**Kick-off: heavy handling robot, 800 kg**

Foundries and vehicle plants ask us for a robot that lifts engine blocks, axles and large castings between machines. Cranes are too slow for this work, and our present robots are too weak. We need a floor-mounted six-axis industrial robot arm. We plan to build 60 a year.

**Load and motion**
- Payload 800 kg, with its centre up to 100 mm beyond the tool face, held in any pose.
- Reach 2,850 mm, from the vertical turning axis to the wrist centre.
- Speeds: 80°/s on the three main axes, 100°/s on the next two, 160°/s at the tool face.
- The arm turns 180° either way from straight ahead, so that a station directly behind is reached from both sides.
- Repeatability 0.1 mm.

**Safety**
- Following ISO 10218-1, mechanical stops on the three main axes must end a run at rated load, top speed and full reach, without help from brakes or controller.

**Site**
- Mass 2,965 kg, the figure for which floors and freight are planned.
- IP65 overall. The last metre of the arm works over coolant and wet castings: IP67 there, and nothing electrical.
- The supply is 400 V three-phase, from a separate floor cabinet.
- Cables must be replaceable while the robot stays bolted down.

**Interfaces**
- Floor plates are already in place. Each takes eight M24 bolts, at (±325, ±255) and (±255, ±325) mm from the turning axis.
- Tools fit a face to ISO 9409-1-160-11-M12.

Layout, materials, processes and suppliers are open. Please show the worst load on each axis before choosing drives, and report openly any target that the design misses.

**Design reasoning**

## What 800 kg asks of each axis

The load weighs 7.85 kN. With its centre 100 mm beyond the tool face and the wrist centre 300 mm behind that face:

- Wrist tilt (J5), and wrist roll (J4) with the wrist bent: 7.85 × 0.40 = 3.1 kN m.
- Forearm (J3), load 1.69 m ahead of the elbow: 13.3 kN m.
- Lower arm (J2), 1,250 mm long and level: load, wrist and forearm, about 1,335 kg, give 16.4 kN m. The arm's own weight brings this to about 17.8.

The largest reducer I plan on is rated at 10.5 kN m. J2 and J3 therefore need balancing.

## Where the weight goes

| Choice | Taken | Alternative, and why it loses |
|---|---|---|
| Forearm drive | At the shoulder, through crank and rod | At the elbow, motor and reducer (237 kg) add 2.9 kN m to J2 |
| J2 balance | Spring balancer, about 145 kg | A weight 1 m behind the shoulder would need 7.9 / 9.81 = 0.8 t |
| J3 balance | Counterweight on the crank's tail, about 660 kg | Unbalanced, the load alone asks 13.3 of 10.5 kN m |
| Wrist motors | Behind the elbow, with three concentric shafts | At the wrist they put motors and cables in the wet zone |
| J1 end stop | Swings aside | A fixed 40 mm stop and a 26 mm dog tip at 400 mm radius lose 9.5° of the turn |

Crank and elbow lever are both 510 mm; rod and arm are both 1,250 mm. The forearm thus keeps its angle to the floor while J2 moves, and J2 feels forearm and load as a plain weight at the elbow.

## The linkage near its limit

The controller keeps J2 and J3 within 72° of each other. There the rod's lever shrinks to 510 × cos 72° = 158 mm. The load alone then pulls with 13.3 / 0.158 = 84 kN, and with forearm and wrist about 97 kN. The rod is 118 × 56 mm and bowed by 133 mm, so it also bends: about 120 MPa, against 300 MPa yield for iron this thick. That is for the held load; peak torque and a crash pull harder, so the rod's strength in both, and its fatigue, must still be worked out. A box rib carries the pull through the crank. Taper roller pairs, drawn together through their pins, carry the elbow and both rod eyes.

The balancer's two nested springs pull with 20 kN when the arm is upright and 35 kN when it is level. At 227 mm from the shoulder axis, 35 kN gives 7.9 kN m.

## Drives

All reducers are bought cycloidal units with their own main bearings.

| Axis | Worst held, kN m | Rated / peak, kN m | Ratio | Motor speed / top, rpm |
|---|---|---|---|---|
| J1 | none from gravity | 5.3 / 13.5 | 42 × 147/28 = 220.5 | 2,940 / 3,000 |
| J2 | 10.1 (estimate) | 10.5 / 22.5 | 220 | 2,933 / 3,500 |
| J3 | 9.9 (estimate) | 10.5 / 22.5 | 220 | 2,933 / 3,500 |
| J4 | 3.1 from the load | 3.4 / 8.5 | 117 × 62/30 = 242 | 4,030 / 4,500 |
| J5 | 3.1 from the load | 3.4 / 8.5 | 148 × 57/35 = 241 | 4,017 / 4,500 |
| J6 | 7.85 × the load's side offset, of which it holds 0.22 m | 1.73 / 4.0 | 93 × 52/40 = 121 | 3,224 / 4,500 |

The wheels behind the elbow grow smaller toward the motors, so each motor comes out with its pinion on. The J4 pinion passes the J5 wheel with 1.25 mm to spare.

## Stopping a runaway

At full reach, arm, load and drive have about 14,180 kg m² about J1. At 80°/s that is 13.8 kJ. A dog under the turret pushes a swinging stop against a block, which slides in the base and folds a one-use buffer: 140 kN × 100 mm = 14 kJ. Dog, stop and block are of quenched and tempered steel, since estimated stresses pass the iron's yield.

J2 and J3 each have a buffer at both ends, good for 180 kN × 20 mm = 3.6 kJ. Two more limit the angle between crank and arm.

## Pieces at 60 a year

| Pieces | Material | Process |
|---|---|---|
| Base, turret, lower arm, crank, rod, elbow housing, forearm, wrist castings | Ductile iron | Sand cast, machined; critical seats ground or honed |
| Counterweight | Cast steel | Sand cast, pads ground |
| Stop dog | 42CrMo4 | Cast, milled, quenched and tempered |
| Stop block, swing stop | 42CrMo4 | Milled from tempered bar |
| Pivot pins, shafts, piston rod | 42CrMo4 | Turned and ground |
| Pinions, wrist wheels | 16MnCr5 | Turned, hobbed, case-hardened |
| J1 gear | 42CrMo4 | Flame-cut, milled, hobbed |
| Balancer springs | Spring steel | Coiled, ends ground, peened |
| Tool flange, output hub, pivot caps | C45 | Turned |
| Sheet covers, cable bracket | S235 | Laser-cut |

Sand casting suits this volume and gives hollow links. It asks for 1.5° of draft where a pattern is drawn, about 3 mm of stock on machined faces, and openings through which cores leave. Our foundry pours iron to 60 mm walls and steel to 150 mm, so the counterweight is steel with a cored slot.

## Cables and sealing

Twelve cables enter through two connectors at the rear. They loop round inside the base and rise through an 88 mm bore on the J1 axis, 1.5 m in all between two glands. Half a turn twists them by 180 / 1.5 = 120° per metre. The wrist cables run inside the lower arm and end behind the elbow. Five split glands let the harness go in with its plugs on. A 220 × 88 mm hatch opening reaches the loop and its gland while the base stays bolted down.

O-rings, gaskets and lip seals close the gear rooms. The reducers run in semi-fluid grease, the spur gears behind the elbow in oil.

## Order of assembly and service

1. Lay stop block, gib and swing stop into the base.
2. Bolt the J1 reducer under the turret, lower both, and bolt the carrier from below. Add cable tube and J1 drive, and fill J1 with grease.
3. Join arm, crank, rod and balancer on the floor, and hoist them between the turret's cheeks. Add the balancer's trunnion pins, then the shoulder drives.
4. Pin on the forearm, then hang the counterweight.
5. Slide the wrist's neck onto the three splines, and build the tilting wrist on it.
6. Lay in the harness, fill the other gear rooms with grease or oil, and set each axis to zero at its reamed holes.

After a crash the buffer is changed. After one on J1, dog, stop and gearing are also inspected.

## Check against the brief

The model below doesn't yet have the changes asked for in this table. It can't be released until they are made and the mass is settled.

| Target | Verdict |
|---|---|
| 800 kg at 100 mm | Not shown: by estimate J2 has only 4% in hand and J3 6%, and the wrist 8% before its own weight is added. The sums must be redone with final weights and the springs' tolerance; an axis that then passes its rating needs more balancing or a larger reducer |
| Reach 2,850 mm | Met: 2,861 mm, with the 72° limit kept |
| Speeds | Met by ratio, J1 with only 2% in hand; the wrist motors give full speed at full load only for short times |
| 180° either way | Met: a buffer is reached only at 180.8°; before that the dog at most slides the block within its 5 mm of play |
| Repeatability 0.1 mm | To be tested; the shoulder heads may lean together by up to 4 mrad under load. This also skews the crank's cylindrical roller bearing, which bears only about 1 mrad, so the turret must be made stiffer or a bearing chosen that takes the lean |
| J1 stop | Missed on paper: 14 kJ against 13.8, but a motor still driving at peak torque adds 13.5 × 0.1 / 0.4 = 3.4 kJ, and the reducer sees more than its rated tilting moment. The buffer needs over 13.8 / (140 − 13.5 / 0.4) = 0.13 m of stroke. Dog, stop and the block's way must be reshaped for it, or the dog slips off the stop's nose before the buffer is spent. The reducer must be proven for one such crash or replaced by a larger one; the stop is then still to be tested |
| J2 and J3 stops | Missed on paper. Links and load bring 2.2 and 3 kJ; each motor rotor adds ½ × 19 kg × (0.062 m)² × 220² = 1,770 kg m², or 1.7 kJ. The sums exceed 3.6 kJ, so these buffers, and the two between crank and arm (160 kN × 15 mm = 2.4 kJ), need more force as well as stroke: 0.205 m from the axis, a motor at peak torque alone pushes with 22.5 / 0.205 = 110 kN. They must be worked out with gravity pushing too, so that lugs, seats and reducers bear the force and the longer travel leaves 2,850 mm of reach |
| Mass 2,965 kg | Missed: about 3,320 kg before grease and cables, mostly through the counterweight. Shedding over 355 kg means balancing J3 afresh; can the buyer plan floors and freight for the higher mass instead? |
| IP65, wrist IP67 | To be tested |
| Nothing electrical in the last metre | Met: the wrist motors and their cables end behind the elbow |
| 400 V | Met: all six motors are 400 V types, fed from the separate three-phase cabinet |
| Cables replaceable in place | To be tested on the first robot |
| Floor bolts, tool face | Met: eight holes on the given places; threads, pin hole, Ø100 recess and Ø200 rim follow the standard. The flange is Ø212 where it joins the output hub, 12 mm too wide for the standard, so its last 12 mm are turned down. J6's zero hole lies behind that step, since in the narrower rim its tip would break into the pin hole |

One casting risk remains. The turret's front wall is 54 mm thick round a slot and hard to feed, so the first casting gets an ultrasonic test there.

design.py (build123d, millimetres) builds the pieces and their assembly, and ends with product, the parts list, where each made piece names the folder of its shop programs. Its other words: bodies: what moves as one, the first standing still; joins: how the copies of a body hold; joints: a tree, each at 0 in the pose drawn; stops: copies that meet at the end of a range; loops: pins that close a linkage; couples: gears, screws, belts and cables; springs: their two ends; cables: drawn only; order: each copy with the way it comes from, and how far; show: about six seconds of the product at work; stands: false if it is held, hung or bolted down; mounted: what a wall, door or bench holds; yearly: how many are made in a year; spec: the ratings, loads, sizes and flows of such a product; drives: what moves each axis; tools: tool points with their payload; tolerances: datums, sizes and fits that matter, by piece. Part 1 of 6:

FILE: design.py
"""Heavy six-axis linkage robot arm: 800 kg payload, 2,850 mm reach."""

import math
from bisect import bisect
from functools import cache
from itertools import accumulate
from typing import NamedTuple

from build123d import *


# ---------------------------------------------------------------- axes
SHOULDER_X, SHOULDER_Z = 320, 970
ARM = 1250  # shoulder to elbow, and eye to eye on the rod
LEVER = 510  # crank and elbow lever
OFFSET = 275  # elbow to forearm axis
FOREARM = 1265  # elbow to wrist centre
FLANGE = 300  # wrist centre to tool face
ROD_Y = -60  # the rod runs to the near side of the middle

# ---------------------------------------------------------------- shop sizes
STOCK = 3  # machining stock on castings
DRESSING = 0.45  # stock on cast faces that no vise can bring under the mill, and that a cup wheel levels
DRAFT = 1.5
FIT = 0.04  # a ground sleeve is so much under its honed bore
BEARING_GRIP = 0.02  # a honed seat is so much under the large ring that is pressed into it: M6
GLANDS = {2: (1.6, 2.7), 3: (2.4, 4)}  # an O-ring's cord: depth and width of its groove
PITCH = {3: 0.5, 4: 0.7, 5: 0.8, 6: 1, 8: 1.25, 10: 1.5, 12: 1.75, 16: 2, 20: 2.5}
CLEAR = {3: 3.4, 4: 4.5, 5: 5.5, 6: 6.6, 8: 9, 10: 11, 12: 13.5, 16: 17.5, 20: 22}
TAP_DRILL = {3: 2.5, 4: 3.3, 5: 4.2, 6: 5, 8: 6.8, 10: 8.5, 12: 10.2, 16: 14, 20: 17.5}
CAP_HEAD = {3: (5.5, 2.5), 4: (7, 3), 5: (8.5, 4), 6: (10, 5), 8: (13, 6), 10: (16, 8), 12: (18, 10), 16: (24, 14), 20: (30, 17)}  # ISO 4762: head, key
HEX_HEAD = {6: (10, 4), 8: (13, 5.3)}  # ISO 4017: flats, height
CLAMP_HOLE, CLAMP_MOUTH = 8.5, (15, 5)  # take the screws of the machining fixture
PLUG, PLUG_PITCH, PLUG_LONG, PORT_THREAD = 12, 1.5, 10, 16  # ports for DIN 906 taper plugs
ZERO_PIN = 10  # each axis is mastered by a pin or gauge in reamed holes on both of its links
STOP_DOWEL, STOP_DOWEL_DEEP = 20, 25
LARGE_ENTRY, SMALL_ENTRY, ENTRY_T = (50, 40, 80), (38, 30, 56), 17  # split cable glands: half size, half pitch of their screws, hole in the wall

# Frames: z is the axis, and stations are measured along it.
UP = Plane.XY
NEAR = Plane.XZ  # x forward, y up, z toward the near side
FAR = Plane(origin=(0, 0, 0), x_dir=(1, 0, 0), z_dir=(0, 1, 0))  # x forward, y down
AHEAD = Plane.YZ  # x toward the far side, y up, z forward


def spigot_for(bore):
    """The size of a spigot for a milled or turned bore, whose tolerance grows with it."""
    return bore - (0.1 if bore <= 80 else 0.15 if bore <= 250 else 0.2)


def close_spigot(bore):
    """The size of a spigot that places a gear or a shaft in a ground bore: H7/h6."""
    return bore - (0.02 if bore <= 130 else 0.03 if bore <= 250 else 0.04)


def shifted(frame, x=0, y=0, z=0):
    return Plane(origin=frame.origin + Vector(x, y, z), x_dir=frame.x_dir, z_dir=frame.z_dir)


def polar(radius, angle):
    return radius * math.cos(math.radians(angle)), radius * math.sin(math.radians(angle))


def radial(frame, angle, station):
    """A frame on another's axis whose z points outward at an angle, and whose x lies along that axis."""
    return Plane(origin=frame.offset(station).origin, x_dir=frame.z_dir, z_dir=frame.from_local_coords(polar(1, angle)) - frame.origin)


def ring(circle, count, first=0, centre=(0, 0)):
    """The places of a bolt circle."""
    return [(centre[0] + u, centre[1] + v) for u, v in (polar(circle / 2, first + 360 * k / count) for k in range(count))]


def corners(u, v, centre=(0, 0)):
    return [(centre[0] + a * u, centre[1] + b * v) for a, b in ((1, 1), (-1, 1), (-1, -1), (1, -1))]


# ---------------------------------------------------------------- features
class Holes(NamedTuple):
    """Holes that enter at a station of a frame and run its way (+1 or -1)."""
    frame: Plane
    at: float
    way: int
    places: list
    d: float
    depth: float
    kind: str = "drilled"  # drilled, pointed, reamed, reamed blind, tapped, tapped through, or port


class Seat(NamedTuple):
    """A round machined face, bore or spigot, cut from the station mouth down to floor. boss stays standing; rim is where the lead-in lies."""
    frame: Plane
    mouth: float
    floor: float
    d: float
    places: list = [(0, 0)]
    boss: float = 0
    rim: float = None


class Flat(NamedTuple):
    """A machined flat or pocket between two corners, cut from the station mouth down to floor."""
    frame: Plane
    mouth: float
    floor: float
    low: tuple
    high: tuple
    radius: float = 12


class Shape(NamedTuple):
    """A turned shape about z: steps (diameter, from, to) outside and inside, and grooves of the same form."""
    outside: list
    inside: list = []
    grooves: list = []
    edge: float = 0.5
    recesses: list = []  # grooves in the bore


class ORing(NamedTuple):
    """An O-ring about z, at a station. On a spigot, d is the bore that it seals. In a face, d is its own bore, and its groove runs the way +1 or -1."""
    d: float
    at: float
    way: int = 0
    cord: int = 3


LEAD_IN = 1


def spun(points):
    """The solid that an outline of (radius, z) makes about z."""
    return Solid.revolve(Face(Wire.make_polygon([(r, 0, z) for r, z in points])), 360, Axis.Z)


def clamp_mouths(frame, face, way, places, d=CLAMP_MOUTH[0]):
    """Counterbores that sink the fixture's screws below a face."""
    return Holes(frame, face, way, places, d, CLAMP_MOUTH[1], "pointed")


def port(frame, angle, station, radius, depth):
    """A radial port that enters at a radius."""
    return Holes(radial(frame, angle, station), radius, -1, [(0, 0)], PLUG, depth, "port")


def zero_hole(frame, at, way, place=(0, 0)):
    return Holes(frame, at, way, [place], ZERO_PIN, 12, "reamed blind")


def entry_taps(frame, face, way, entry):
    """The threads for a cable gland that stands round a frame's axis."""
    return Holes(frame, face, way, corners(entry[1], entry[1]), 6, 10, "tapped")


def long_port(holes):
    """A port through a thick wall is tapped only at its mouth."""
    return holes.kind == "port" and holes.depth > PORT_THREAD + 5


def drill_depth(holes):
    return holes.depth + 3 * PITCH[holes.d] if holes.kind == "tapped" else holes.depth


def ring_bore(o_ring):
    return o_ring.d if o_ring.way else o_ring.d - 2 * GLANDS[o_ring.cord][0]


def gland(o_ring):
    """The groove of an O-ring on a spigot: (diameter, from, to)."""
    half = GLANDS[o_ring.cord][1] / 2
    return ring_bore(o_ring), o_ring.at - half, o_ring.at + half


def cutters(feature):
    """The solids that a feature takes away."""
    if isinstance(feature, ORing):
        (deep, wide), (d, z0, z1) = GLANDS[feature.cord], gland(feature)
        r0, r1 = d / 2, feature.d / 2 + 1
        if feature.way:
            r0, r1, z0, z1 = (d + feature.cord - wide) / 2, (d + feature.cord + wide) / 2, feature.at, feature.at + feature.way * deep
        return [spun([(r0, z0), (r1, z0), (r1, z1), (r0, z1)])]
    if isinstance(feature, Flat):
        (u0, v0), (u1, v1) = feature.low, feature.high
        face = outline([(u, v, feature.radius) for u, v in ((u0, v0), (u1, v0), (u1, v1), (u0, v1))])
        return [feature.frame.location * Pos(0, 0, feature.floor) * Solid.extrude(face, (0, 0, feature.mouth - feature.floor))]
    if isinstance(feature, Holes):
        r, z, way = feature.d / 2, feature.at, feature.way
        points = [(0, z - way * 0.2), (r, z - way * 0.2), (r, z + way * feature.depth)]
        if feature.kind == "tapped":
            core = TAP_DRILL[feature.d] / 2
            points += [(core, z + way * feature.depth), (core, z + way * drill_depth(feature))]
        if long_port(feature):
            core, step = r - PLUG_PITCH / 2, z + way * PORT_THREAD
            points[2:] = [(r, step), (core, step), (core, z + way * feature.depth)]
        if feature.kind == "reamed blind":
            points += [(r - 0.15, z + way * feature.depth), (r - 0.15, z + way * (feature.depth + 0.5))]
        points.append((0, points[-1][1] + way * 0.6 * points[-1][0] * (feature.kind in ("pointed", "reamed blind"))))
    else:
        r, inner, out = feature.d / 2, feature.boss / 2, math.copysign(1, feature.mouth - feature.floor)
        points = [(inner, feature.floor), (r, feature.floor), (r, feature.mouth), (inner, feature.mouth)]
        if feature.rim is not None and feature.boss:
            points[3:] = [(inner - LEAD_IN, feature.mouth), (inner - LEAD_IN, feature.rim), (inner, feature.rim - out * LEAD_IN)]
        elif feature.rim is not None:
            points[2:3] = [(r, feature.rim - out * LEAD_IN), (r + LEAD_IN, feature.rim), (r + LEAD_IN, feature.mouth)]
    solid = spun(points)
    return [feature.frame.location * Pos(u, v) * solid for u, v in feature.places]


def machine(*features):
    """Cuts seats, flats, grooves and holes from the part that is being built."""
    for feature in features:
        add(cutters(feature), mode=Mode.SUBTRACT)


def contour(steps, edge, sign):
    """The (radius, z) corners of turned steps, with a chamfer on each edge that stands out. sign: 1 outside, -1 inside. A cone has two diameters."""
    ends = [(d if isinstance(d, tuple) else (d, d)) for d, _, _ in steps]
    points = []
    for k, ((d0, d1), (_, z0, z1)) in enumerate(zip(ends, steps)):
        broken = sign > 0 or d0 > CLEAR[16]  # a screw's hole keeps its sharp seat
        before = broken * sign * (d0 - ends[k - 1][1]) / 2 if k else edge
        after = broken * sign * (d1 - ends[k + 1][0]) / 2 if k + 1 < len(steps) else edge
        points += [(d0 / 2 - sign * edge, z0), (d0 / 2, z0 + edge)] if edge and before >= edge and d0 == d1 > 0 else [(d0 / 2, z0)]
        points += [(d1 / 2, z1 - edge), (d1 / 2 - sign * edge, z1)] if edge and after >= edge and d0 == d1 > 0 else [(d1 / 2, z1)]
    return [p for k, p in enumerate(points) if not k or math.dist(p, points[k - 1]) > 1e-6]


def turned(shape):
    z0, z1 = shape.outside[0][1], shape.outside[-1][2]
    with BuildPart() as part:
        with BuildSketch(Plane.XZ):
            Polygon((0, z0), *contour(shape.outside, shape.edge, 1), (0, z1), align=None)
        revolve(axis=Axis.Z)
        if shape.inside:
            bore = contour(shape.inside, shape.edge, -1)
            if shape.inside[0][1] > z0:  # a blind end is square
                bore[:2] = [(bore[1][0], bore[0][1])]
            if shape.inside[-1][2] < z1:
                bore[-2:] = [(bore[-2][0], bore[-1][1])]
            add(spun([(0, bore[0][1]), *bore, (0, bore[-1][1])]), mode=Mode.SUBTRACT)
        for d, a, b in shape.grooves:
            add(spun([(d / 2, a), (d, a), (d, b), (d / 2, b)]), mode=Mode.SUBTRACT)
        for d, a, b in shape.recesses:
            add(rod(UP, d, a, b), mode=Mode.SUBTRACT)
    return part.part


def rod(frame, d, z0, z1, place=(0, 0)):
    """A plain cylinder along a frame's axis."""
    return frame.location * Pos(*place, min(z0, z1)) * Solid.make_cylinder(d / 2, abs(z1 - z0))


def outline(points):
    """A face from corners (x, y) or (x, y, radius)."""
    face = Face(Wire.make_polygon([(p[0], p[1], 0) for p in points]))
    for p in points:
        if len(p) > 2 and p[2]:
            face = face.fillet_2d(p[2], [min(face.vertices(), key=lambda v: math.dist((v.X, v.Y), p[:2]))])
    return face if face.normal_at().Z > 0 else -face


def oblong(u0, u1, v0, v1, radius):
    return outline([(u0, v0, radius), (u1, v0, radius), (u1, v1, radius), (u0, v1, radius)])


def about(centre, u, v, radius):
    return oblong(centre[0] - u, centre[0] + u, centre[1] - v, centre[1] + v, radius)


def disc(d, centre=(0, 0)):
    return Pos(*centre) * Face(Wire.make_circle(d / 2))


def slab(frame, face, z0, z1, edge=0, parting=None):
    """A face drawn out from station z0 to z1, its edges rounded. With parting, it has draft from that station, and an end on the parting stays sharp."""
    with BuildPart() as part:
        if parting is None:
            extrude(Pos(0, 0, z0) * face, z1 - z0, dir=(0, 0, 1))
        else:
            if z1 > parting:
                extrude(Pos(0, 0, parting) * face, z1 - parting, taper=DRAFT)
            if z0 < parting:
                add(Solid.extrude_taper(face, (0, 0, parting - z0), DRAFT).mirror(Plane.XY).moved(Pos(0, 0, parting)))
        if edge:
            fillet([e for z in (z0, z1) if z != parting for e in part.edges().filter_by_position(Axis.Z, z - 0.01, z + 0.01)], edge)
    return frame.location * part.part


def barrel(frame, points):
    """A cast body of revolution from corners (radius, station) or (radius, station, fillet)."""
    return frame.location * Solid.revolve(Plane.XZ.location * outline(points), 360, Axis.Z)


# ---------------------------------------------------------------- lofted links
def section(x, y0, y1, z0, z1, n, slope):
    """The outline across X at x. n: 2 an ellipse, 6 nearly square. Both halves lean in from the middle by slope, the draft."""
    y, half, mid, edges = (y0 + y1) / 2, (y1 - y0) / 2, (z0 + z1) / 2, []
    for high in (z1 - mid, z0 - mid):
        lean = slope * abs(high)
        turns = [k * math.pi / 400 for k in range(401)]
        rise = [abs(math.sin(t)) ** (2 / n) if 0 < k < 400 else 0 for k, t in enumerate(turns)]
        fine = [Vector(x, y + (half - lean * r) * math.copysign(abs(math.cos(t)) ** (2 / n), math.cos(t)), mid + high * r) for t, r in zip(turns, rise)]
        run = [0, *accumulate((b - a).length for a, b in zip(fine, fine[1:]))]
        spots = [(bisect(run, s := run[-1] * k / 16) - 1, s) for k in range(1, 16)]
        points = [fine[0], *(fine[i] + (fine[i + 1] - fine[i]) * ((s - run[i]) / (run[i + 1] - run[i])) for i, s in spots), fine[-1]]
        ways = [Vector(0, -lean, way * high).normalized() * (run[-1] / 16) for way in (1, -1)]
        edges.append(Edge.make_spline(points, ways, parameters=list(range(17)), scale=False))
    return Wire(edges)


def even(rows, count):
    """Rows at even steps, on curves that pass through the given ones and never overshoot them."""
    steps = [b[0] - a[0] for a, b in zip(rows, rows[1:])]
    rates = [[(v - u) / h for u, v in zip(a, b)] for a, b, h in zip(rows, rows[1:], steps)]
    slopes = [rates[0], *([2 * p * q / (p + q) if p * q > 0 else 0 for p, q in zip(a, b)] for a, b in zip(rates, rates[1:])), rates[-1]]
    out = []
    for i in range(count):
        s, k = i * sum(steps) / (count - 1), 0
        while k < len(steps) - 1 and s > steps[k]:
            s, k = s - steps[k], k + 1
        t, h = s / steps[k], steps[k]
        out.append([(1 + 2 * t) * (1 - t) ** 2 * a + t * (1 - t) ** 2 * h * p + t * t * (3 - 2 * t) * b + t * t * (t - 1) * h * q for a, b, p, q in zip(rows[k], rows[k + 1], slopes[k], slopes[k + 1])])
    return out


def body(frame, rows, n, count, wall=0):
    """A smooth solid along the frame's x through rows (x, y0, y1, z0, z1). With wall: the room inside it."""
    slope = math.tan(math.radians(DRAFT))
    return frame.location * Solid.make_loft([section(x, y0 + wall, y1 - wall, z0 + wall, z1 - wall, n, slope) for x, y0, y1, z0, z1 in even(rows, count)])


# ================================================================ base
FOOT, FOOT_T, FOOT_RELIEF = 739, 30, 6
FOOT_PAD = (130, 215)  # where the four pads begin
FLOOR_BOLTS = corners(325, 255) + corners(255, 325)  # for M24
BASE_D, BASE_TOP, BASE_ROOF, BASE_ROOM = 510, 175, 135, 452
BASE_REAR, DUCT_HALF = -525, 200
TOWER_FRONT, TOWER_HALF, TOWER_TOP = -385, 300, 260
SIDE_HALF, SIDE_OUT, SIDE_TOP = 150, 360, 135
BASE_OPENING = (-160, 160, 36, 150)
CONNECTOR_SCREWS = [(y, z) for y in (-174, -58, 58, 174) for z in (22, 163)]
CONNECTOR_OUTLINE = (-184, 184, 12, 173, 10)
PANEL_FACE, PANEL_RECESS = -506, (-191, 191, -10, 180, 12)  # the connectors stand in a recess
COVER_D, COVER_Z, COVER_T, COVER_SCREWS = 486, 14, 3, ring(470, 6, 0)
J1_PILOT, J1_CARRIER_SCREWS = 200, ring(330, 18, 10)
TUBE_D, TUBE_SCREWS = 100, ring(124, 4, 45)
STOP_PIVOT, STOP_FRONT, STOP_TOP = (-503, 0), -434, 322
# The stop block slides across the tower in a greased way, under a gib. The tower's two ends stand up as abutments for its crash buffers
STOP_BLOCK_HALF, STOP_FOOT_HALF, STOP_BUFFER, STOP_PLAY, STOP_STROKE = 85, 100, (70, 150), 5, 100
ABUTMENT_Y, WAY_HALF = STOP_BLOCK_HALF + STOP_BUFFER[1] + STOP_PLAY, STOP_FOOT_HALF + STOP_PLAY + STOP_STROKE + 8
WAY_REAR, WAY_FRONT, WAY_FLOOR, WAY_TOP = -505, -422, 220, 238
TOWER_ROOF, TOWER_WALL, CORBEL_FOOT, CORBEL_TOP = WAY_FLOOR - 26, 18, 50, 200
GIB_X, GIB_PITCH = -407, 40
STOP_SCREWS, GIB_DOWELS = [(GIB_X, (k - 2.5) * GIB_PITCH) for k in range(6)], [(GIB_X, side * 125) for side in (-1, 1)]
DUCT_END, DUCT_WALL, BASE_EARTH, BASE_ENTRY = -275, 20, (-110, 93), (80, 88)
# A hatch on the far side opens the room of the harness's loop and its gland while the robot stays bolted down. Beside it, an outside terminal takes a second earth
SIDE_HATCH_Y, SIDE_HATCH_Z, SIDE_HATCH, SIDE_OPENING, OUTSIDE_EARTH = 352, 93, (130, 60, 10), (110, 44, 20), (-192, 335)
SIDE_HATCH_FRAME = shifted(FAR, 0, SIDE_HATCH_Y, SIDE_HATCH_Z)
SIDE_HATCH_SCREWS = [(u, v) for u in (-120, -40, 40, 120) for v in (-52, 52)]
BASE_WALL = shifted(AHEAD, 0, *BASE_ENTRY)
J1_ZERO = (-348, -60)

BASE_UNDER = [
    Flat(UP, -10, 0, (-FOOT / 2 - 20, -FOOT / 2 - 20), (FOOT / 2 + 20, -FOOT_PAD[1] + 20)),
    Flat(UP, -10, 0, (-FOOT / 2 - 20, FOOT_PAD[1] - 20), (FOOT / 2 + 20, FOOT / 2 + 20)),
    Seat(UP, -10, COVER_Z, COVER_D + 2),
    Seat(UP, BASE_ROOF - 10, BASE_ROOF, 372),
    Seat(UP, BASE_ROOF - 10, BASE_TOP, TUBE_D, rim=BASE_ROOF),
]
BASE_OVER = [
    Seat(UP, BASE_TOP + 10, BASE_TOP, 440),
    Seat(UP, BASE_TOP + 10, BASE_TOP - 8, J1_PILOT, rim=BASE_TOP),
    Flat(UP, WAY_TOP + 10, WAY_TOP, (BASE_REAR - 20, -WAY_HALF - 2), (TOWER_FRONT + 20, WAY_HALF + 2)),
    Seat(UP, FOOT_T + 10, FOOT_T - 2, 50, FLOOR_BOLTS),
    Seat(UP, FOOT_T + 10, FOOT_T - 2, 30, [OUTSIDE_EARTH]),
]
STOP_WAY = Flat(UP, WAY_TOP + 10, WAY_FLOOR, (WAY_REAR, -WAY_HALF), (WAY_FRONT, WAY_HALF), 10)
BASE_BACK = Flat(AHEAD, BASE_REAR, PANEL_FACE, (CONNECTOR_OUTLINE[0] - 2, CONNECTOR_OUTLINE[2] - 2), (CONNECTOR_OUTLINE[1] + 2, CONNECTOR_OUTLINE[3] + 2))
BASE_SIDE = Flat(FAR, SIDE_HATCH_Y + 10, SIDE_HATCH_Y, (-SIDE_HATCH[0] - 2, -SIDE_HATCH_Z - SIDE_HATCH[1] - 2), (SIDE_HATCH[0] + 2, 2 + SIDE_HATCH[1] - SIDE_HATCH_Z))
BASE_HOLES = [
    Holes(UP, BASE_TOP, -1, J1_CARRIER_SCREWS, CLEAR[16], BASE_TOP - BASE_ROOF),
    Holes(UP, FOOT_T - 2, -1, FLOOR_BOLTS, 26, FOOT_T - 2),
    Holes(UP, BASE_ROOF, 1, TUBE_SCREWS, 6, 14, "tapped"),
    Holes(UP, COVER_Z, 1, COVER_SCREWS, 6, 12, "tapped"),
    Holes(UP, WAY_TOP, -1, STOP_SCREWS, 12, 24, "tapped"),
    Holes(UP, WAY_TOP, -1, GIB_DOWELS, 8, 16, "reamed blind"),
    Holes(AHEAD, PANEL_FACE, 1, CONNECTOR_SCREWS, 6, 14, "tapped"),
    Holes(AHEAD, DUCT_END, 1, [BASE_EARTH], 6, 14, "tapped"),
    entry_taps(BASE_WALL, DUCT_END, 1, LARGE_ENTRY)._replace(depth=DUCT_WALL, kind="tapped through"),
    Holes(SIDE_HATCH_FRAME, 0, -1, SIDE_HATCH_SCREWS, 6, 13, "tapped"),
    Holes(UP, FOOT_T - 2, -1, [OUTSIDE_EARTH], 8, 15, "tapped"),
    zero_hole(UP, BASE_TOP - 1, -1, J1_ZERO),
]


def base_tower():
    """The tower over the duct's end, with its step, its two abutments on their corbels, and the way between them."""
    corbel = [(DUCT_HALF - 5, CORBEL_FOOT), (TOWER_HALF, CORBEL_TOP), (TOWER_HALF, STOP_TOP + 10)]
    with BuildPart() as tower:
        add(slab(UP, oblong(BASE_REAR - 30, TOWER_FRONT, -TOWER_HALF, TOWER_HALF, 16), 8, STOP_TOP, 4, 8))
        add(slab(AHEAD, outline(corbel + [(-y, z) for y, z in corbel[::-1]]), BASE_REAR - 40, 0), mode=Mode.INTERSECT)
        add(slab(NEAR, oblong(STOP_FRONT, 0, TOWER_TOP, STOP_TOP + 20, 10), -TOWER_HALF, TOWER_HALF), mode=Mode.SUBTRACT)
        add(slab(AHEAD, oblong(-ABUTMENT_Y, ABUTMENT_Y, WAY_TOP + STOCK, STOP_TOP + 20, 12), BASE_REAR - 40, TOWER_FRONT), mode=Mode.SUBTRACT)
        add(slab(UP, oblong(WAY_REAR + STOCK, WAY_FRONT - STOCK, STOCK - WAY_HALF, WAY_HALF - STOCK, STOP_WAY.radius), WAY_FLOOR + STOCK, TOWER_TOP), mode=Mode.SUBTRACT)
    return tower.part


@cache
def base_skin():
    half = FOOT / 2
    with BuildPart() as base:
        add(slab(UP, oblong(-half, half, -half, half, 40), FOOT_RELIEF, FOOT_T, 5, FOOT_RELIEF))
        for x, y in corners(1, 1):
            pad = oblong(*sorted((x * FOOT_PAD[0], x * (half - 2))), *sorted((y * FOOT_PAD[1], y * (half - 2))), 38)
            add(slab(UP, pad, -STOCK, FOOT_RELIEF, parting=FOOT_RELIEF))
        add(barrel(UP, [(0, 20), (BASE_D / 2 + 16, 20), (BASE_D / 2 + 2, 40, 16), (BASE_D / 2 - 1, BASE_TOP - 2, 8), (218, BASE_TOP - 2), (214, BASE_TOP + STOCK), (0, BASE_TOP + STOCK)]))
        side = outline([(-SIDE_OUT, 20), (SIDE_OUT, 20), (SIDE_OUT - 3, 102, 16), (SIDE_OUT - 55, SIDE_TOP, 30), (55 - SIDE_OUT, SIDE_TOP, 30), (3 - SIDE_OUT, 102, 16)])
        add(slab(UP, oblong(-SIDE_HALF, SIDE_HALF, -SIDE_OUT - 9, 0, 34), 20, SIDE_TOP + 5, parting=20) & slab(AHEAD, side, -half, half))
        add(slab(UP, oblong(-SIDE_HALF, SIDE_HALF, 0, SIDE_HATCH_Y - 2, 14), 20, SIDE_HATCH_Z + SIDE_HATCH[1] + 8, 6, 20))
        add(slab(SIDE_HATCH_FRAME, about((0, 0), *SIDE_HATCH), -12, DRESSING))
        add(slab(UP, oblong(BASE_REAR - 30, -120, -DUCT_HALF - 3, DUCT_HALF + 3, 20), 8, BASE_TOP - 1, 6, 8))
        add(base_tower())
        for angle, reach in ((0, 298), (32, 345), (-32, 345), (45, 385), (-45, 385), (135, 385), (-135, 385)):  # ribs
            web = slab(NEAR, outline([(230, 20), (reach + 8, 20), (240, 126), (230, 126)]), -20, 20)
            add(Rot(0, 0, angle) * (web & slab(UP, oblong(200, reach + 20, -11, 11, 4), 19, 140, parting=19)))
        split(bisect_by=AHEAD.offset(BASE_REAR))
        add(slab(AHEAD, oblong(*PANEL_RECESS), BASE_REAR - 10, PANEL_FACE + 2), mode=Mode.SUBTRACT)
        add(slab(AHEAD, oblong(*CONNECTOR_OUTLINE), PANEL_FACE - DRESSING, PANEL_FACE + 3))
    return base.part


@cache
def base_rooms():
    """What the cores leave open: the middle, the cable duct with its tower, the hatch, and the side boxes."""
    with BuildPart() as rooms:
        add(barrel(UP, [(0, -40), (BASE_ROOM / 2, -40), (BASE_ROOM / 2, BASE_ROOF + 3, 16), (190, BASE_ROOF + 3), (182, BASE_ROOF - STOCK), (TUBE_D / 2 - STOCK, BASE_ROOF - STOCK), (TUBE_D / 2 - STOCK, BASE_TOP + 40), (0, BASE_TOP + 40)]))
        add(slab(AHEAD, oblong(*BASE_OPENING, 16), BASE_REAR - 40, DUCT_END))
        add(rod(BASE_WALL, LARGE_ENTRY[2], DUCT_END - 5, DUCT_END + DUCT_WALL + 5))
        add(slab(AHEAD, oblong(-136, 130, 37, BASE_ROOF - 4, 16), DUCT_END + DUCT_WALL, -150))
        add(slab(BASE_WALL, about((0, -3), LARGE_ENTRY[0] + 3, LARGE_ENTRY[0] + 6, 10), DUCT_END + DUCT_WALL, -180))
        add(slab(SIDE_HATCH_FRAME, about((0, 0), *SIDE_OPENING), -170, 40))
        add(slab(UP, oblong(PANEL_FACE + 24, TOWER_FRONT - 26, BASE_OPENING[0] + 10, BASE_OPENING[1] - 10, 12), 120, TOWER_ROOF, 8))
        for side in (1, -1):
            add(slab(UP, oblong(BASE_REAR + TOWER_WALL, TOWER_FRONT - TOWER_WALL - 4, *sorted((side * (DUCT_HALF + 5), side * (TOWER_HALF - 2 * TOWER_WALL))), 12), -40, TOWER_ROOF, 8))
        add(slab(UP, oblong(22 - SIDE_HALF, SIDE_HALF - 22, 20 - SIDE_OUT, -256, 16), -40, 96, 12))
        add(slab(UP, oblong(22 - SIDE_HALF, SIDE_HALF - 22, 256, SIDE_HATCH_Y - 26, 16), -40, 28, 8))
    return rooms.part


@cache
def base_casting():
    return base_skin() - base_rooms()


def make_base():
    with BuildPart() as base:
        add(base_casting())
        machine(*BASE_UNDER, *BASE_OVER, STOP_WAY, BASE_BACK, BASE_SIDE, *BASE_HOLES)
    return base.part


# ================================================================ turret
SKIRT_Z, SKIRT_R, DISC_D, DISC_Z, DISC_TOP = 315, 283, 740, 375, 405
DRUM_D, DRUM_TOP, TURRET_WALL, FLARE = 650, 523, 30, 31.5
TURRET_REAR, CHEEK_REAR = -423, 95
GEAR_ROOM, GEAR_ROOF, DOME_TOP = 460, 424, 445
J1_SPIGOT, J1_CASE_SCREWS = 456, ring(490, 18, 10)
J1_MODULE, J1_GEAR_TEETH, J1_PINION_TEETH = 3, 147, 28
J1_CENTRES = J1_MODULE * (J1_GEAR_TEETH + J1_PINION_TEETH) / 2
J1_MOTOR_ANGLE = 257.5
J1_MOTOR_AT = polar(J1_CENTRES, J1_MOTOR_ANGLE)
PEDESTAL_PILOT, PEDESTAL_CIRCLE = 96, 124
CHEEK_IN, CHEEK_OUT, HEAD_OUT, HEAD_FLOOR = 245, 295, 370, 290
HEAD_D, HEAD_DRUM, HEAD_RECESS, SHOULDER_BODY = 545, 472, 424, 360
SHOULDER_CASE_SCREWS = ring(392, 24, 7.5)
STOP_HOLE_ANGLES, STOP_HOLE_CIRCLE = range(-15, 136, 15), 510  # for adjustable stops
J2_RANGE, J3_RANGE, OVERRUN = (-64, 90), (-25, 135), 1.5  # a buffer is met so far past the range
BUFFER, BUFFER_STUD = (100, 50), 18
# Two more, on the crank, end the angle between J2 and J3: one meets the arm's back, the other a horn under the arm's hub. They are spent 3.5 degrees on, before anything else meets
LINK_RANGE, LINK_BUFFER, LINK_R, LINK_Y = 72, (80, 40), 250, 42
LINK_STOP, HORN_ANGLE, HORN_R, HORN_HALF = LINK_RANGE + 1, 282, 292, 38
# The rod's pull tilts and twists the near head. A gusset behind the window braces its cheek on the dome, and the front wall is thicker round the horn's slot, whose end is round
GUSSET_X, GUSSET_T, GUSSET_FOOT, GUSSET_TOP = CHEEK_REAR + 2, 36, -76, 870
FRONT_WALL, FRONT_WALL_Y, FRONT_WALL_BORE, FRONT_WALL_TOP = 54, (-160, 60), 620, 730
HORN_SLOT_R, HORN_SLOT_ROUND = HORN_R + 28, 40
CABLE_WAY_R, CABLE_WAY_HALF, CABLE_WAY_ROUND = 275, 24, 20  # beside the slot the wall dips, so that the wrist's cables turn clear of it when the arm leans back
LEDGE_U, LEDGE_V, LEDGE_Y = 232, -107, 170
LEDGE = [(176, LEDGE_V, 8), (286, LEDGE_V, 6), (264, -144, 10), (212, -148, 30), (108, -244), (84, -206, 8)]
HEEL_U, HEEL_V, HEEL_Y = -205, -102, (-140, 120)  # where the crank's heel and the arm's balancer lug meet their buffers
LEDGE_FRAME = shifted(UP, SHOULDER_X + LEDGE_U, 0, SHOULDER_Z + LEDGE_V)
HEEL_FRAME = Plane(Pos(SHOULDER_X, 0, SHOULDER_Z) * Rot(0, J2_RANGE[0] - OVERRUN, 0) * Pos(HEEL_U, 0, HEEL_V - BUFFER[1]))
BUFFER_TAPS = [Holes(frame, 0, -1, [(0, y) for y in sides], 12, 22, "tapped") for frame, sides in ((LEDGE_FRAME, (-LEDGE_Y, LEDGE_Y)), (HEEL_FRAME, HEEL_Y))]
ARM_ZERO = polar(STOP_HOLE_CIRCLE / 2, 82.5)
CRANK_ZERO = polar(STOP_HOLE_CIRCLE / 2, 82.5 + J3_RANGE[1] - J2_RANGE[1])
TRUNNION, BALANCER_Y, TRUNNION_HALF = (-340, 928), 200, 165
POST_IN, POST_OUT, POST_FRONT, POST_HEAD_Z, POST_STEP = (-10, 32), (368, 410), -260, 800, 848
TRUNNION_SCREWS, TRUNNION_SEAT = ring(76, 4, 45, TRUNNION), 50
LIFT_EYE, LIFT_EYE_D = (-8, 1111), 104
POST_PADS, POST_PAD_TOP = [(-326, 614), (-284, 552)], 22  # tapped pads for a dress pack
DOG_SEAT, DOG_FOOT = 365, (300, 366, 130)  # the pad under the disc: from and to which x, and its half width
DOG_SCREWS, DOG_DOWELS = corners(15, 68, (330, 0)), [(322, -104), (322, 104)]
J1_INLET = Holes(UP, DOME_TOP - 1, -1, [(110, 110)], PLUG, DOME_TOP - 1 - GEAR_ROOF, "port")
TUBE_SEAL = (spigot_for(TUBE_D), 120, 12)  # its lip faces the J1 gear's grease
CAP_SEAT, CAP_SCREWS = DOME_TOP + 8, ring(144, 4, 0)
DRAINS = [polar(290, a) for a in (-45, -30, -15, 0, 15, 30, 45, 90, 105, 120, 135, 150, 165, 195, 210, 225)]  # drain the bowl, and take the fixture's screws

HEADS = [shifted(frame, SHOULDER_X, 0, SHOULDER_Z) for frame in (NEAR, FAR)]
TURRET_UNDER = [Seat(UP, SKIRT_Z - 10, SKIRT_Z, 560), Seat(UP, SKIRT_Z - 10, SKIRT_Z + 28, J1_SPIGOT, rim=SKIRT_Z)]
DOG_PAD = Flat(UP, DOG_SEAT - 10, DOG_SEAT, (DOG_FOOT[0] - 4, -DOG_FOOT[2] - 20), (DISC_D / 2 + 10, DOG_FOOT[2] + 20))
TURRET_OVER = [
    Seat(UP, DOME_TOP + 10, DOME_TOP, 152, [J1_MOTOR_AT]),
    Seat(UP, DOME_TOP + 10, GEAR_ROOF - 4, PEDESTAL_PILOT, [J1_MOTOR_AT], rim=DOME_TOP),
    Seat(UP, DOME_TOP + 20, CAP_SEAT, 170),
    Seat(UP, DOME_TOP + 20, DOME_TOP - 5, TUBE_SEAL[1], rim=CAP_SEAT),
]
TURRET_HEADS = [[Seat(head, HEAD_OUT + 10, HEAD_FLOOR, HEAD_RECESS), Seat(head, HEAD_FLOOR + 5, CHEEK_IN - 2, SHOULDER_BODY, rim=HEAD_FLOOR)] for head in HEADS]
TURRET_POSTS = [[Seat(NEAR, way * 10 - face, -face, 102, [TRUNNION]), Seat(NEAR, way * 10 - face, -back - way * 0.5, TRUNNION_SEAT, [TRUNNION], rim=-face)] for way, (face, back) in ((1, POST_IN), (-1, POST_OUT[::-1]))]
STOP_HOLES = Holes(HEADS[0], CHEEK_OUT, -1, [polar(STOP_HOLE_CIRCLE / 2, a) for a in STOP_HOLE_ANGLES], 14, 2 * CHEEK_OUT)
TURRET_DRAINS = Holes(UP, DISC_TOP + 4, -1, DRAINS, CLAMP_HOLE, DISC_TOP - DISC_Z + 12)
TURRET_HOLES = [
    Holes(UP, SKIRT_Z, 1, J1_CASE_SCREWS, 16, 32, "tapped"),
    Holes(UP, DOME_TOP, -1, ring(PEDESTAL_CIRCLE, 6, J1_MOTOR_ANGLE + 30, J1_MOTOR_AT), 8, 15, "tapped"),
    Holes(UP, CAP_SEAT, -1, CAP_SCREWS, 6, 12, "tapped"),
    Holes(UP, DOG_SEAT, 1, DOG_SCREWS, 16, 26, "tapped"),
    Holes(UP, DOG_SEAT, 1, DOG_DOWELS, STOP_DOWEL, STOP_DOWEL_DEEP, "reamed blind"),
    J1_INLET,
    Holes(UP, DISC_TOP, -1, [J1_ZERO], ZERO_PIN, DISC_TOP - DISC_Z, "reamed"),
    *[Holes(head, HEAD_FLOOR, -1, SHOULDER_CASE_SCREWS, 12, 26, "tapped") for head in HEADS],
    *BUFFER_TAPS,
    *[Holes(HEADS[0], side * CHEEK_OUT, -side, [place], ZERO_PIN, CHEEK_OUT - CHEEK_IN, "reamed") for side, place in ((1, CRANK_ZERO), (-1, ARM_ZERO))],
    Holes(NEAR, -POST_IN[0], -1, TRUNNION_SCREWS, 8, 16, "tapped"),
    Holes(NEAR, -POST_OUT[1], 1, TRUNNION_SCREWS, 8, 16, "tapped"),
    Holes(NEAR, POST_PAD_TOP, -1, POST_PADS, 10, 16, "tapped"),
]


def flare_radius(z):
    return DRUM_D / 2 + (z - DRUM_TOP) * math.tan(math.radians(FLARE))


def turret_bowl(wall, top=1300):
    """The drum and the cone that rises from it."""
    return barrel(UP, [(0, DISC_TOP - 10), (DRUM_D / 2 - wall, DISC_TOP - 10), (DRUM_D / 2 - wall, DRUM_TOP + wall / 4, 60 + wall), (flare_radius(top) - wall * 1.2, top), (0, top)])


def dog_foot():
    low, high, half = DOG_FOOT
    return outline([(low, -half, 12), (high - 24, -half, 12), (high, -half / 3, 60), (high, half / 3, 60), (high - 24, half, 12), (low, half, 12)])


def turret_cheek():
    """The near cheek with its head, its recess and the ledge for a buffer."""
    centre = (SHOULDER_X, SHOULDER_Z)
    with BuildSketch() as side:
        add(outline([(CHEEK_REAR, DISC_TOP - 40), (560, DISC_TOP - 40), (560, 880), (300, 1130), (65, 1130, 14), (CHEEK_REAR - 8, 960, 200), (CHEEK_REAR, 800, 200)]))
        with Locations(centre):
            Circle(HEAD_DRUM / 2 - 10)
    with BuildSketch() as rim:
        with Locations(centre):
            Circle(HEAD_D / 2)
        with Locations(centre):
            add(outline([(186, -167), (240, -167, 10), (290, -102, 10), (280, -82, 6), (309, -57, 5), (266, -28), (230, -40)]))
        add(outline([(0, 600), (CHEEK_REAR + 12, 600), (CHEEK_REAR + 4, 960), (84, 1125), (0, 1125)]), mode=Mode.SUBTRACT)
    with BuildPart() as cheek:
        add(slab(NEAR, side.face(), CHEEK_IN, CHEEK_OUT) & turret_bowl(0))
        add(slab(NEAR, rim.face(), CHEEK_IN, CHEEK_OUT - 18))
        add(slab(NEAR, outline([(128, 585, 24), (345, 752, 20), (128, 800, 16)]), CHEEK_OUT - 18, CHEEK_OUT + 20, 8), mode=Mode.SUBTRACT)
        add(barrel(HEADS[0], [(0, CHEEK_IN + 2), (HEAD_DRUM / 2 + 2, CHEEK_IN + 2), (HEAD_DRUM / 2 - 1, HEAD_OUT, 10), (0, HEAD_OUT)]))
        add(slab(HEADS[0], outline(LEDGE), LEDGE_Y - BUFFER[0] / 2 - 2, CHEEK_IN + 10, 4))
    return cheek.part

@cache
def turret_casting():
    window = outline([(140, 597, 22), (190, 597, 30), (250, 665, 40), (240, 745, 36), (140, 745, 40)])
    far_wall = outline([(TURRET_REAR, 500), (CHEEK_REAR, 500), (CHEEK_REAR - 22, 900, 100), (LIFT_EYE[0] + 44, LIFT_EYE[1] + 8), (LIFT_EYE[0] - 44, LIFT_EYE[1] - 8), (-60, POST_STEP, 50), (TURRET_REAR, POST_STEP, 20)])
    post = outline([(TURRET_REAR, DISC_TOP - 10), (POST_FRONT, DISC_TOP - 10), (POST_FRONT, POST_STEP, 16), (TURRET_REAR, POST_STEP, 16)])
    post_head = outline([(TRUNNION[0] - 72, POST_HEAD_Z), (TRUNNION[0] + 70, POST_HEAD_Z), (TRUNNION[0] + 60, TRUNNION[1] + 60, 58), (TRUNNION[0] - 60, TRUNNION[1] + 60, 58)])
    gusset = outline([(-CHEEK_IN - 10, DISC_TOP - 10), (GUSSET_FOOT, DISC_TOP - 10), (GUSSET_FOOT, DOME_TOP), (-CHEEK_IN, GUSSET_TOP), (-CHEEK_IN - 10, GUSSET_TOP)])
    front_wall = oblong(0, 500, *FRONT_WALL_Y, 0) - disc(FRONT_WALL_BORE)
    with BuildPart() as turret:
        # bowl: the front half carries the cheeks, the rear far quarter the balancer's posts
        add(turret_bowl(0) & slab(UP, oblong(CHEEK_REAR - 200, 700, -CHEEK_OUT, CHEEK_OUT, 0), DRUM_TOP - 60, 762, 0))
        add(turret_bowl(0, POST_STEP - 1) & slab(UP, oblong(TURRET_REAR + 1, CHEEK_REAR + 22, POST_IN[0] + 4, POST_OUT[0] + 25, 24), DRUM_TOP - 60, POST_STEP - 8))
        add(rod(UP, DRUM_D + 1, DISC_TOP - 10, DRUM_TOP - 12))
        add(turret_bowl(TURRET_WALL) & slab(UP, outline([(TURRET_REAR + 24, -330), (700, -330), (700, CHEEK_IN + 10), (CHEEK_REAR - 2, CHEEK_IN + 10), (CHEEK_REAR - 2, POST_OUT[0] + 1, 12), (TURRET_REAR + 24, POST_OUT[0] + 1, 12)]), DISC_TOP - 20, 900), mode=Mode.SUBTRACT)
        add(slab(NEAR, outline([(-500, DRUM_TOP - 12), (-154, DRUM_TOP - 12), (-154, DISC_TOP + 18, 14), (CHEEK_REAR + 1, DISC_TOP + 18, 14), (CHEEK_REAR + 1, 900), (-500, 900)]), -POST_IN[0] - 6, 400), mode=Mode.SUBTRACT)
        cradle = shifted(Plane(origin=(0, 0, 0), z_dir=(math.cos(math.radians(25)), 0, math.sin(math.radians(25)))), TRUNNION[0], BALANCER_Y, TRUNNION[1])
        add(rod(cradle, 316, -330, 60), mode=Mode.SUBTRACT)
        cheek = turret_cheek()
        add([cheek, mirror(cheek, Plane.XZ, mode=Mode.PRIVATE)])
        add(slab(AHEAD, gusset, GUSSET_X, GUSSET_X + GUSSET_T, 4))
        add((turret_bowl(8) - turret_bowl(FRONT_WALL)) & slab(UP, front_wall, DRUM_TOP, FRONT_WALL_TOP))
        add([rod(HEEL_FRAME, BUFFER[0] + 6, 0, BUFFER[1], place) for place in BUFFER_TAPS[1].places], mode=Mode.SUBTRACT)
        add([rod(HEEL_FRAME, BUFFER[0] + 6, 0, -50, place) & turret_bowl(8) for place in BUFFER_TAPS[1].places])
        add(slab(NEAR, window, -CHEEK_OUT - 5, CHEEK_OUT + 5), mode=Mode.SUBTRACT)
        add(slab(HEADS[0], disc(2 * HORN_SLOT_R), LINK_Y - HORN_HALF - 6, LINK_Y + HORN_HALF + 6, HORN_SLOT_ROUND), mode=Mode.SUBTRACT)  # the arm's horn swings through the front wall
        add(slab(HEADS[0], disc(2 * CABLE_WAY_R), -CABLE_IN_Y - CABLE_WAY_HALF, LINK_Y, CABLE_WAY_ROUND), mode=Mode.SUBTRACT)
        # posts, far wall and lifting eye
        add(slab(NEAR, post, -POST_IN[1] + 1, -POST_IN[0] + 5, 12) & turret_bowl(-1))
        add([slab(NEAR, disc(32, place), 0, POST_PAD_TOP, 2) for place in POST_PADS])
        add(slab(NEAR, far_wall, -POST_OUT[0] - 26, -POST_OUT[0]) & turret_bowl(-1))
        add(slab(NEAR, post_head, -POST_IN[1], -POST_IN[0] + STOCK, 6))
        add(slab(NEAR, post_head, -POST_OUT[1] - STOCK, -POST_OUT[0] - 2, 6))
        add(slab(NEAR, disc(LIFT_EYE_D, LIFT_EYE), -POST_OUT[0] - 32, -POST_OUT[0] + 4, 10))
        add([rod(NEAR, 48, -POST_OUT[1], 10 - POST_OUT[0], LIFT_EYE), rod(NEAR, TRUNNION_SEAT - 2 * STOCK, -POST_OUT[1] - 10, 10 - POST_IN[0], TRUNNION)], mode=Mode.SUBTRACT)
        # skirt, disc and the dome over the J1 gear
        add(barrel(UP, [(0, SKIRT_Z - STOCK), (264, SKIRT_Z - STOCK), (SKIRT_R, DISC_Z), (DISC_D / 2 - 3, DISC_Z), (DISC_D / 2, DISC_Z + 3), (DISC_D / 2, DISC_TOP, 8), (260, DISC_TOP), (254, DOME_TOP - 9), (246, DOME_TOP - 1), (84, DOME_TOP - 1), (78, CAP_SEAT + STOCK), (0, CAP_SEAT + STOCK)]))
        add(rod(UP, 146, DISC_TOP - 10, DOME_TOP + STOCK, J1_MOTOR_AT))
        add(slab(UP, dog_foot(), DOG_SEAT - STOCK, DISC_Z + 5))
        add(barrel(UP, [(0, SKIRT_Z - 10), (J1_SPIGOT / 2 - STOCK, SKIRT_Z - 10), (J1_SPIGOT / 2 - STOCK, SKIRT_Z + 26), (GEAR_ROOM / 2, SKIRT_Z + 26), (GEAR_ROOM / 2, GEAR_ROOF - 3), (GEAR_ROOM / 2 - 3, GEAR_ROOF), (57, GEAR_ROOF), (54, GEAR_ROOF + 3), (54, DOME_TOP + 30), (0, DOME_TOP + 30)]), mode=Mode.SUBTRACT)
        add([rod(UP, PEDESTAL_PILOT + 4, DISC_Z + 8, GEAR_ROOF - 1, J1_MOTOR_AT), rod(UP, PEDESTAL_PILOT - 2 * STOCK, GEAR_ROOF - 5, DOME_TOP + 10, J1_MOTOR_AT)], mode=Mode.SUBTRACT)
        for head in HEADS:
            r = HEAD_RECESS / 2 + 1
            add(barrel(head, [(0, CHEEK_IN - 1), (SHOULDER_BODY / 2 - STOCK, CHEEK_IN - 1), (SHOULDER_BODY / 2 - STOCK, HEAD_FLOOR + STOCK), (r, HEAD_FLOOR + STOCK), (r, HEAD_OUT + 5), (0, HEAD_OUT + 5)]), mode=Mode.SUBTRACT)
    return turret.part


def make_turret():
    with BuildPart() as turret:
        add(turret_casting())
        machine(*TURRET_UNDER, DOG_PAD, *TURRET_OVER, *TURRET_HEADS[0], *TURRET_HEADS[1], *TURRET_POSTS[0], *TURRET_POSTS[1], STOP_HOLES, TURRET_DRAINS, *TURRET_HOLES)
    return turret.part


# ================================================================ lower arm, about the shoulder axis
HUB_D, HUB_FACE, HUB_NEAR, HUB_PILOT = 350, 168, 108, 120
HUB_SCREWS = ring(270, 18, 10)
CRANK_BEARING, CRANK_SEAL = (150, 190, 20), (160, 190, 15)
CRANK_IN, CRANK_BEARING_Y, FLOAT = 114, 130, 1  # the inner ring slides on the arm's journal, so that the two reducers alone place arm and crank; their ground seats keep them within 0.06 of one line
JOURNAL_END = CRANK_BEARING_Y + CRANK_BEARING[2] - FLOAT
ARM_WALL, ARM_BACK, ARM_FRONT = 28, -45, 146
# height, back, front, half width (widths; the two hollows in the back clear the rod's eyes
ARM_ROWS = [(z, x0, x1, -w, w) for z, x0, x1, w in (
    (40, ARM_BACK, ARM_FRONT, 104), (230, ARM_BACK, ARM_FRONT, 104), (365, ARM_BACK, ARM_FRONT, 102), (446, -18, ARM_FRONT, 100), (545, ARM_BACK, ARM_FRONT, 97), (700, ARM_BACK, ARM_FRONT, 91),
    (772, -18, ARM_FRONT, 87), (845, ARM_BACK, ARM_FRONT, 82), (960, ARM_BACK, ARM_FRONT, 73), (1060, ARM_BACK, ARM_FRONT, 69), (1150, ARM_BACK, 122, 68), (1250, -50, 94, 67))]
ARM_FRAME = Plane(origin=(0, 0, 0), x_dir=(0, 0, 1), z_dir=(0, 1, 0))
ELBOW_D, ELBOW_HALF = 200, 72
ELBOW_BEARING, ELBOW_BEARING_OUT = (80, 140, 28.25), 58  # taper roller 30216
HATCH_Z, HATCH_X, HATCH, HATCH_OPENING = 626, -50, (64, 83), (38, 56)
HATCH_SCREWS = corners(52, 70, (0, HATCH_Z))
BALANCER_PIN, BALANCER_LUG, STUD_D, STUD_SEAT = (-223, -57), (76, 178), 40, 110
CABLE_IN, CABLE_IN_Y, CABLE_OUT = 245, 42, (52, 990)
ARM_ENTRIES = [(radial(NEAR, CABLE_IN, -CABLE_IN_Y), HUB_D / 2 + 4), (shifted(FAR, CABLE_OUT[0], 0, CABLE_OUT[1]), 78)]  # the frame and the face of each gland's pad
STOP_LUG, STOP_LUG_OUT = (-30, 50, 186, 270, 8), 222  # meets the buffer on the ledge
LANDING, LANDING_HALF, LANDING_HIGH = 314, 22, 7  # pads on the arm's back and under the elbow's lever face each other so far from the elbow
ARM_BOSS, ARM_PAD, ARM_PAD_TOP = (84, (12, 368)), [(-10, 298), (44, 298)], 107  # for a dress pack's clamp

ARM_FAR = [
    Seat(NEAR, -HUB_FACE - 10, -HUB_FACE, 346),
    Seat(NEAR, -HUB_FACE - 10, 44 - HUB_FACE, HUB_PILOT, rim=-HUB_FACE),
    Seat(NEAR, -BALANCER_LUG[1] - 10, -BALANCER_LUG[1], 100, [BALANCER_PIN]),
    Seat(NEAR, -BALANCER_LUG[1] - 10, -STUD_SEAT, STUD_D, [BALANCER_PIN], rim=-BALANCER_LUG[1]),
    Seat(NEAR, -ELBOW_HALF - 10, -ELBOW_HALF, 164, [(0, ARM)]),
    Seat(NEAR, -ELBOW_HALF - 10, ELBOW_BEARING[2] - ELBOW_BEARING_OUT, ELBOW_BEARING[1], [(0, ARM)], rim=-ELBOW_HALF),
]
ARM_NEAR = [
    Seat(NEAR, JOURNAL_END + 10, JOURNAL_END, 180),
    Seat(NEAR, JOURNAL_END + 10, CRANK_BEARING_Y - FLOAT, 196, boss=CRANK_BEARING[0] - FIT / 2, rim=JOURNAL_END),
    Seat(NEAR, JOURNAL_END + 10, CRANK_IN - 3, 196, boss=CRANK_SEAL[0], rim=CRANK_BEARING_Y - FLOAT),
    Seat(NEAR, ELBOW_HALF + 10, ELBOW_HALF, 164, [(0, ARM)]),
    Seat(NEAR, ELBOW_HALF + 10, ELBOW_BEARING_OUT - ELBOW_BEARING[2], ELBOW_BEARING[1], [(0, ARM)], rim=ELBOW_HALF),
]
ARM_CLAMPS = Holes(NEAR, HUB_NEAR, -1, [HUB_SCREWS[k] for k in (7, 8, 9, 10, 13, 14, 15, 16)], PLUG, 30, "port")  # take the fixture's screws, then plugs
ARM_MOUTHS = clamp_mouths(NEAR, -HUB_FACE, 1, ARM_CLAMPS.places, 20)
ARM_HATCH = Flat(AHEAD, HATCH_X - 10, HATCH_X, (-HATCH[0] - 10, HATCH_Z - HATCH[1] - 10), (HATCH[0] + 10, HATCH_Z + HATCH[1] + 10))
ARM_HOLES = [
    Holes(NEAR, -HUB_FACE, 1, HUB_SCREWS, 16, 38, "tapped through"),
    Holes(NEAR, -BALANCER_LUG[0], -1, [BALANCER_PIN], STUD_D + 10, STUD_SEAT - BALANCER_LUG[0], "pointed"),
    Holes(AHEAD, HATCH_X, 1, HATCH_SCREWS, 6, 12, "tapped"),
    *[entry_taps(frame, face, -1, SMALL_ENTRY) for frame, face in ARM_ENTRIES],
    Holes(NEAR, ARM_PAD_TOP, -1, ARM_PAD, 10, 16, "tapped"),
    zero_hole(NEAR, -STOP_LUG_OUT, 1, ARM_ZERO),
    ARM_CLAMPS,
]


@cache
def arm_skin():
    lug = outline([(-120, HEEL_V), (BALANCER_PIN[0] - 42, HEEL_V, 24), (BALANCER_PIN[0] - 58, BALANCER_PIN[1] + 30, 44), (-150, 70)])
    horn = Rot(0, 0, HORN_ANGLE) * outline([(HUB_D / 2 - 20, 0), (HORN_R, 0, 6), (HORN_R - 3, 32, 14), (HUB_D / 2 - 58, 110)])
    land, journal, shoulder = CRANK_SEAL[0] / 2 + STOCK, CRANK_BEARING[0] / 2 + STOCK, CRANK_BEARING_Y - FLOAT + STOCK
    with BuildPart() as arm:
        add(body(ARM_FRAME, ARM_ROWS, 7, 40))
        add(barrel(NEAR, [(0, -HUB_FACE - STOCK), (HUB_D / 2 - 5, -HUB_FACE - STOCK), (HUB_D / 2, 0), (HUB_D / 2 - 3, HUB_NEAR, 10), (land + 1, HUB_NEAR), (land, shoulder), (journal + 1, shoulder), (journal, JOURNAL_END + STOCK), (0, JOURNAL_END + STOCK)]))
        top = shifted(NEAR, z=ARM)
        add(barrel(top, [(0, -ELBOW_HALF - STOCK), (79, -ELBOW_HALF - STOCK), (81, 1 - ELBOW_HALF), (ELBOW_D / 2 - 2, 1 - ELBOW_HALF, 6), (ELBOW_D / 2, 0), (ELBOW_D / 2 - 2, ELBOW_HALF - 1, 6), (81, ELBOW_HALF - 1), (79, ELBOW_HALF + STOCK), (0, ELBOW_HALF + STOCK)]))
        add(slab(AHEAD, oblong(-HATCH[0], HATCH[0], HATCH_Z - HATCH[1], HATCH_Z + HATCH[1], 14), HATCH_X - STOCK, HATCH_X + 30))
        add(slab(NEAR, lug, 6 - HUB_FACE, -BALANCER_LUG[0], 6))
        add(rod(NEAR, 70, -BALANCER_LUG[1] - STOCK, -BALANCER_LUG[0] - 10, BALANCER_PIN))
        add(slab(NEAR, oblong(*STOP_LUG), -STOP_LUG_OUT, -88, 4))
        add(slab(NEAR, oblong(STOP_LUG[0] + 12, STOP_LUG[1] - 12, HUB_D / 2 - 20, STOP_LUG[2] + 10, 0), 8 - HUB_FACE, -90))  # ties it to the hub
        add(slab(NEAR, horn, LINK_Y - HORN_HALF, LINK_Y + HORN_HALF, 5))
        add([slab(frame, oblong(*[side * (SMALL_ENTRY[0] + 3) for side in (-1, 1, -1, 1)], 10), face - 22, face) for frame, face in ARM_ENTRIES])
        add(slab(AHEAD, about((0, ARM - LANDING), 30, LANDING_HALF, 8), ARM_BACK - LANDING_HIGH, ARM_BACK + 14, 3))
        add(slab(NEAR, disc(*ARM_BOSS), 84, ARM_PAD_TOP, 3))
        add([slab(NEAR, disc(32, place), 84, ARM_PAD_TOP, 2) for place in ARM_PAD])
    return arm.part


@cache
def arm_rooms():
    with BuildPart() as rooms:
        add(body(ARM_FRAME, [(70, *ARM_ROWS[0][1:]), *ARM_ROWS[1:-1]], 5, 34, ARM_WALL))
        add(barrel(NEAR, [(0, -HUB_FACE - 40), (HUB_PILOT / 2 - STOCK, -HUB_FACE - 40), (HUB_PILOT / 2 - STOCK, 38 - HUB_FACE), (HUB_D / 2 - ARM_WALL - 2, 38 - HUB_FACE, 6), (HUB_D / 2 - ARM_WALL - 2, HUB_NEAR - 24, 6), (56, HUB_NEAR - 24, 6), (54, JOURNAL_END - 20, 10), (0, JOURNAL_END - 20)]))
        add(slab(AHEAD, oblong(-HATCH_OPENING[0], HATCH_OPENING[0], HATCH_Z - HATCH_OPENING[1], HATCH_Z + HATCH_OPENING[1], 24), HATCH_X - 40, 10))
        add([rod(frame, SMALL_ENTRY[2], face - 58, face + 30) for frame, face in ARM_ENTRIES])
        add(rod(NEAR, STUD_D - 2 * STOCK, -BALANCER_LUG[1] - 10, 5 - BALANCER_LUG[0], BALANCER_PIN))
        seat, land = ELBOW_BEARING[1] / 2 - STOCK, ELBOW_BEARING_OUT - ELBOW_BEARING[2] + STOCK
        add(barrel(shifted(NEAR, z=ARM), [(0, -120), (seat, -120), (seat, -land), (seat - 4, -land), (seat - 4, land), (seat, land), (seat, 120), (0, 120)]))
    return rooms.part


@cache
def arm_casting():
    return arm_skin() - arm_rooms()


def make_lower_arm():
    with BuildPart() as arm:
        add(arm_casting())
        machine(*ARM_FAR, *ARM_NEAR, ARM_HATCH, ARM_MOUTHS, *ARM_HOLES)
    return arm.part


# ================================================================ crank and counterweight, about the shoulder axis
EYE_D, EYE_HALF, FORK_HALF, LUG_T = 132, 46, 50, 32
ROD_BEARING, ROD_BEARING_OUT = (50, 90, 32), 36  # taper roller 33210
ROD_PIN_SEAT, ROD_PIN_FACE, ROD_PIN_BACK = 60, FORK_HALF + LUG_T - ROD_Y, -FORK_HALF - LUG_T - ROD_Y
ROD_PIN_CIRCLE = 88
WEIGHT_IN, WEIGHT_OUT, TAIL_FACES, TAIL = 104, 906, (118, 166), (-35, 103)
WEIGHT_FRONT, WEIGHT_FACET, TAIL_END = -847, -965, -1075
WEIGHT_SCREWS = corners(72, 44, (-972, 34))
WEIGHT_SIDE = [(WEIGHT_FRONT, -125, 18), (WEIGHT_FRONT, 266, 18), (-1005, 328, 200), (-1098, 322, 20), (-1148, 90, 900), (-1136, -138, 18)]
# behind the shoulder, bottom, top, far and near side
CRANK_ROWS = [(-900, *TAIL, 116, 168), (-850, *TAIL, 116, 168), (-780, -33, 103, 115, 167), (-700, -36, 103, 113, 165), (-610, -60, 102, 112, 163), (-540, -82, 98, 111.5, 162), (-480, -98, 82, 111.5, 162),
              (-411, -120, 60, 111.5, 162), (-300, -150, 44, 111.5, 162), (-180, -164, 36, 111.5, 162), (-100, -130, 34, 112, 160)]
# A box rib on the inner side carries the rod's pull, 97 kN at full reach, in line from the fork to a collar on the outer side of the hub. Its two slopes seat the link buffers
LINK_SEATS = [Plane(Rot(0, -LINK_STOP, 0) * Pos(ARM_BACK - LINK_BUFFER[1], -LINK_Y, LINK_R) * Rot(0, 90, 0)), Plane(Rot(0, LINK_STOP - HORN_ANGLE, 0) * Pos(LINK_R, -LINK_Y, -LINK_BUFFER[1]))]
LINK_TAPS = [Holes(seat, 0, -1, [(0, 0)], 12, 22, "tapped") for seat in LINK_SEATS]
CRANK_RIB_IN, CRANK_RIB_FOOT, CRANK_POCKET = -1, [(-300, -144, 30), (-430, -108), (-456, -80), (-434, -34)], [(-384, -66, 10), (-384, -90, 10), (-322, -104, 14), (-232, -50, 8), (-300, -44, 14)]
CRANK_COLLAR = [(HUB_D / 2 - 8, 150), (HUB_D / 2 - 8, HUB_FACE - 2), (HUB_D / 2 + 8, HUB_FACE - 2, 6), (HUB_D / 2 + 14, 218, 8), (230, 218, 20), (282, 158), (282, 150)]
CRANK_CORES = [(-246, 10), (-246, -52), (-224, -118)]  # cored pockets keep the iron under the collar thin
CRANK_LUG = polar((STOP_LUG[2] + STOP_LUG[3]) / 2, 87.5 + J3_RANGE[1] - J2_RANGE[1])
CRANK_PORT = port(NEAR, 60, 156, HUB_D / 2, (HUB_D - HUB_PILOT) / 2 + 2)  # greases the crank bearing
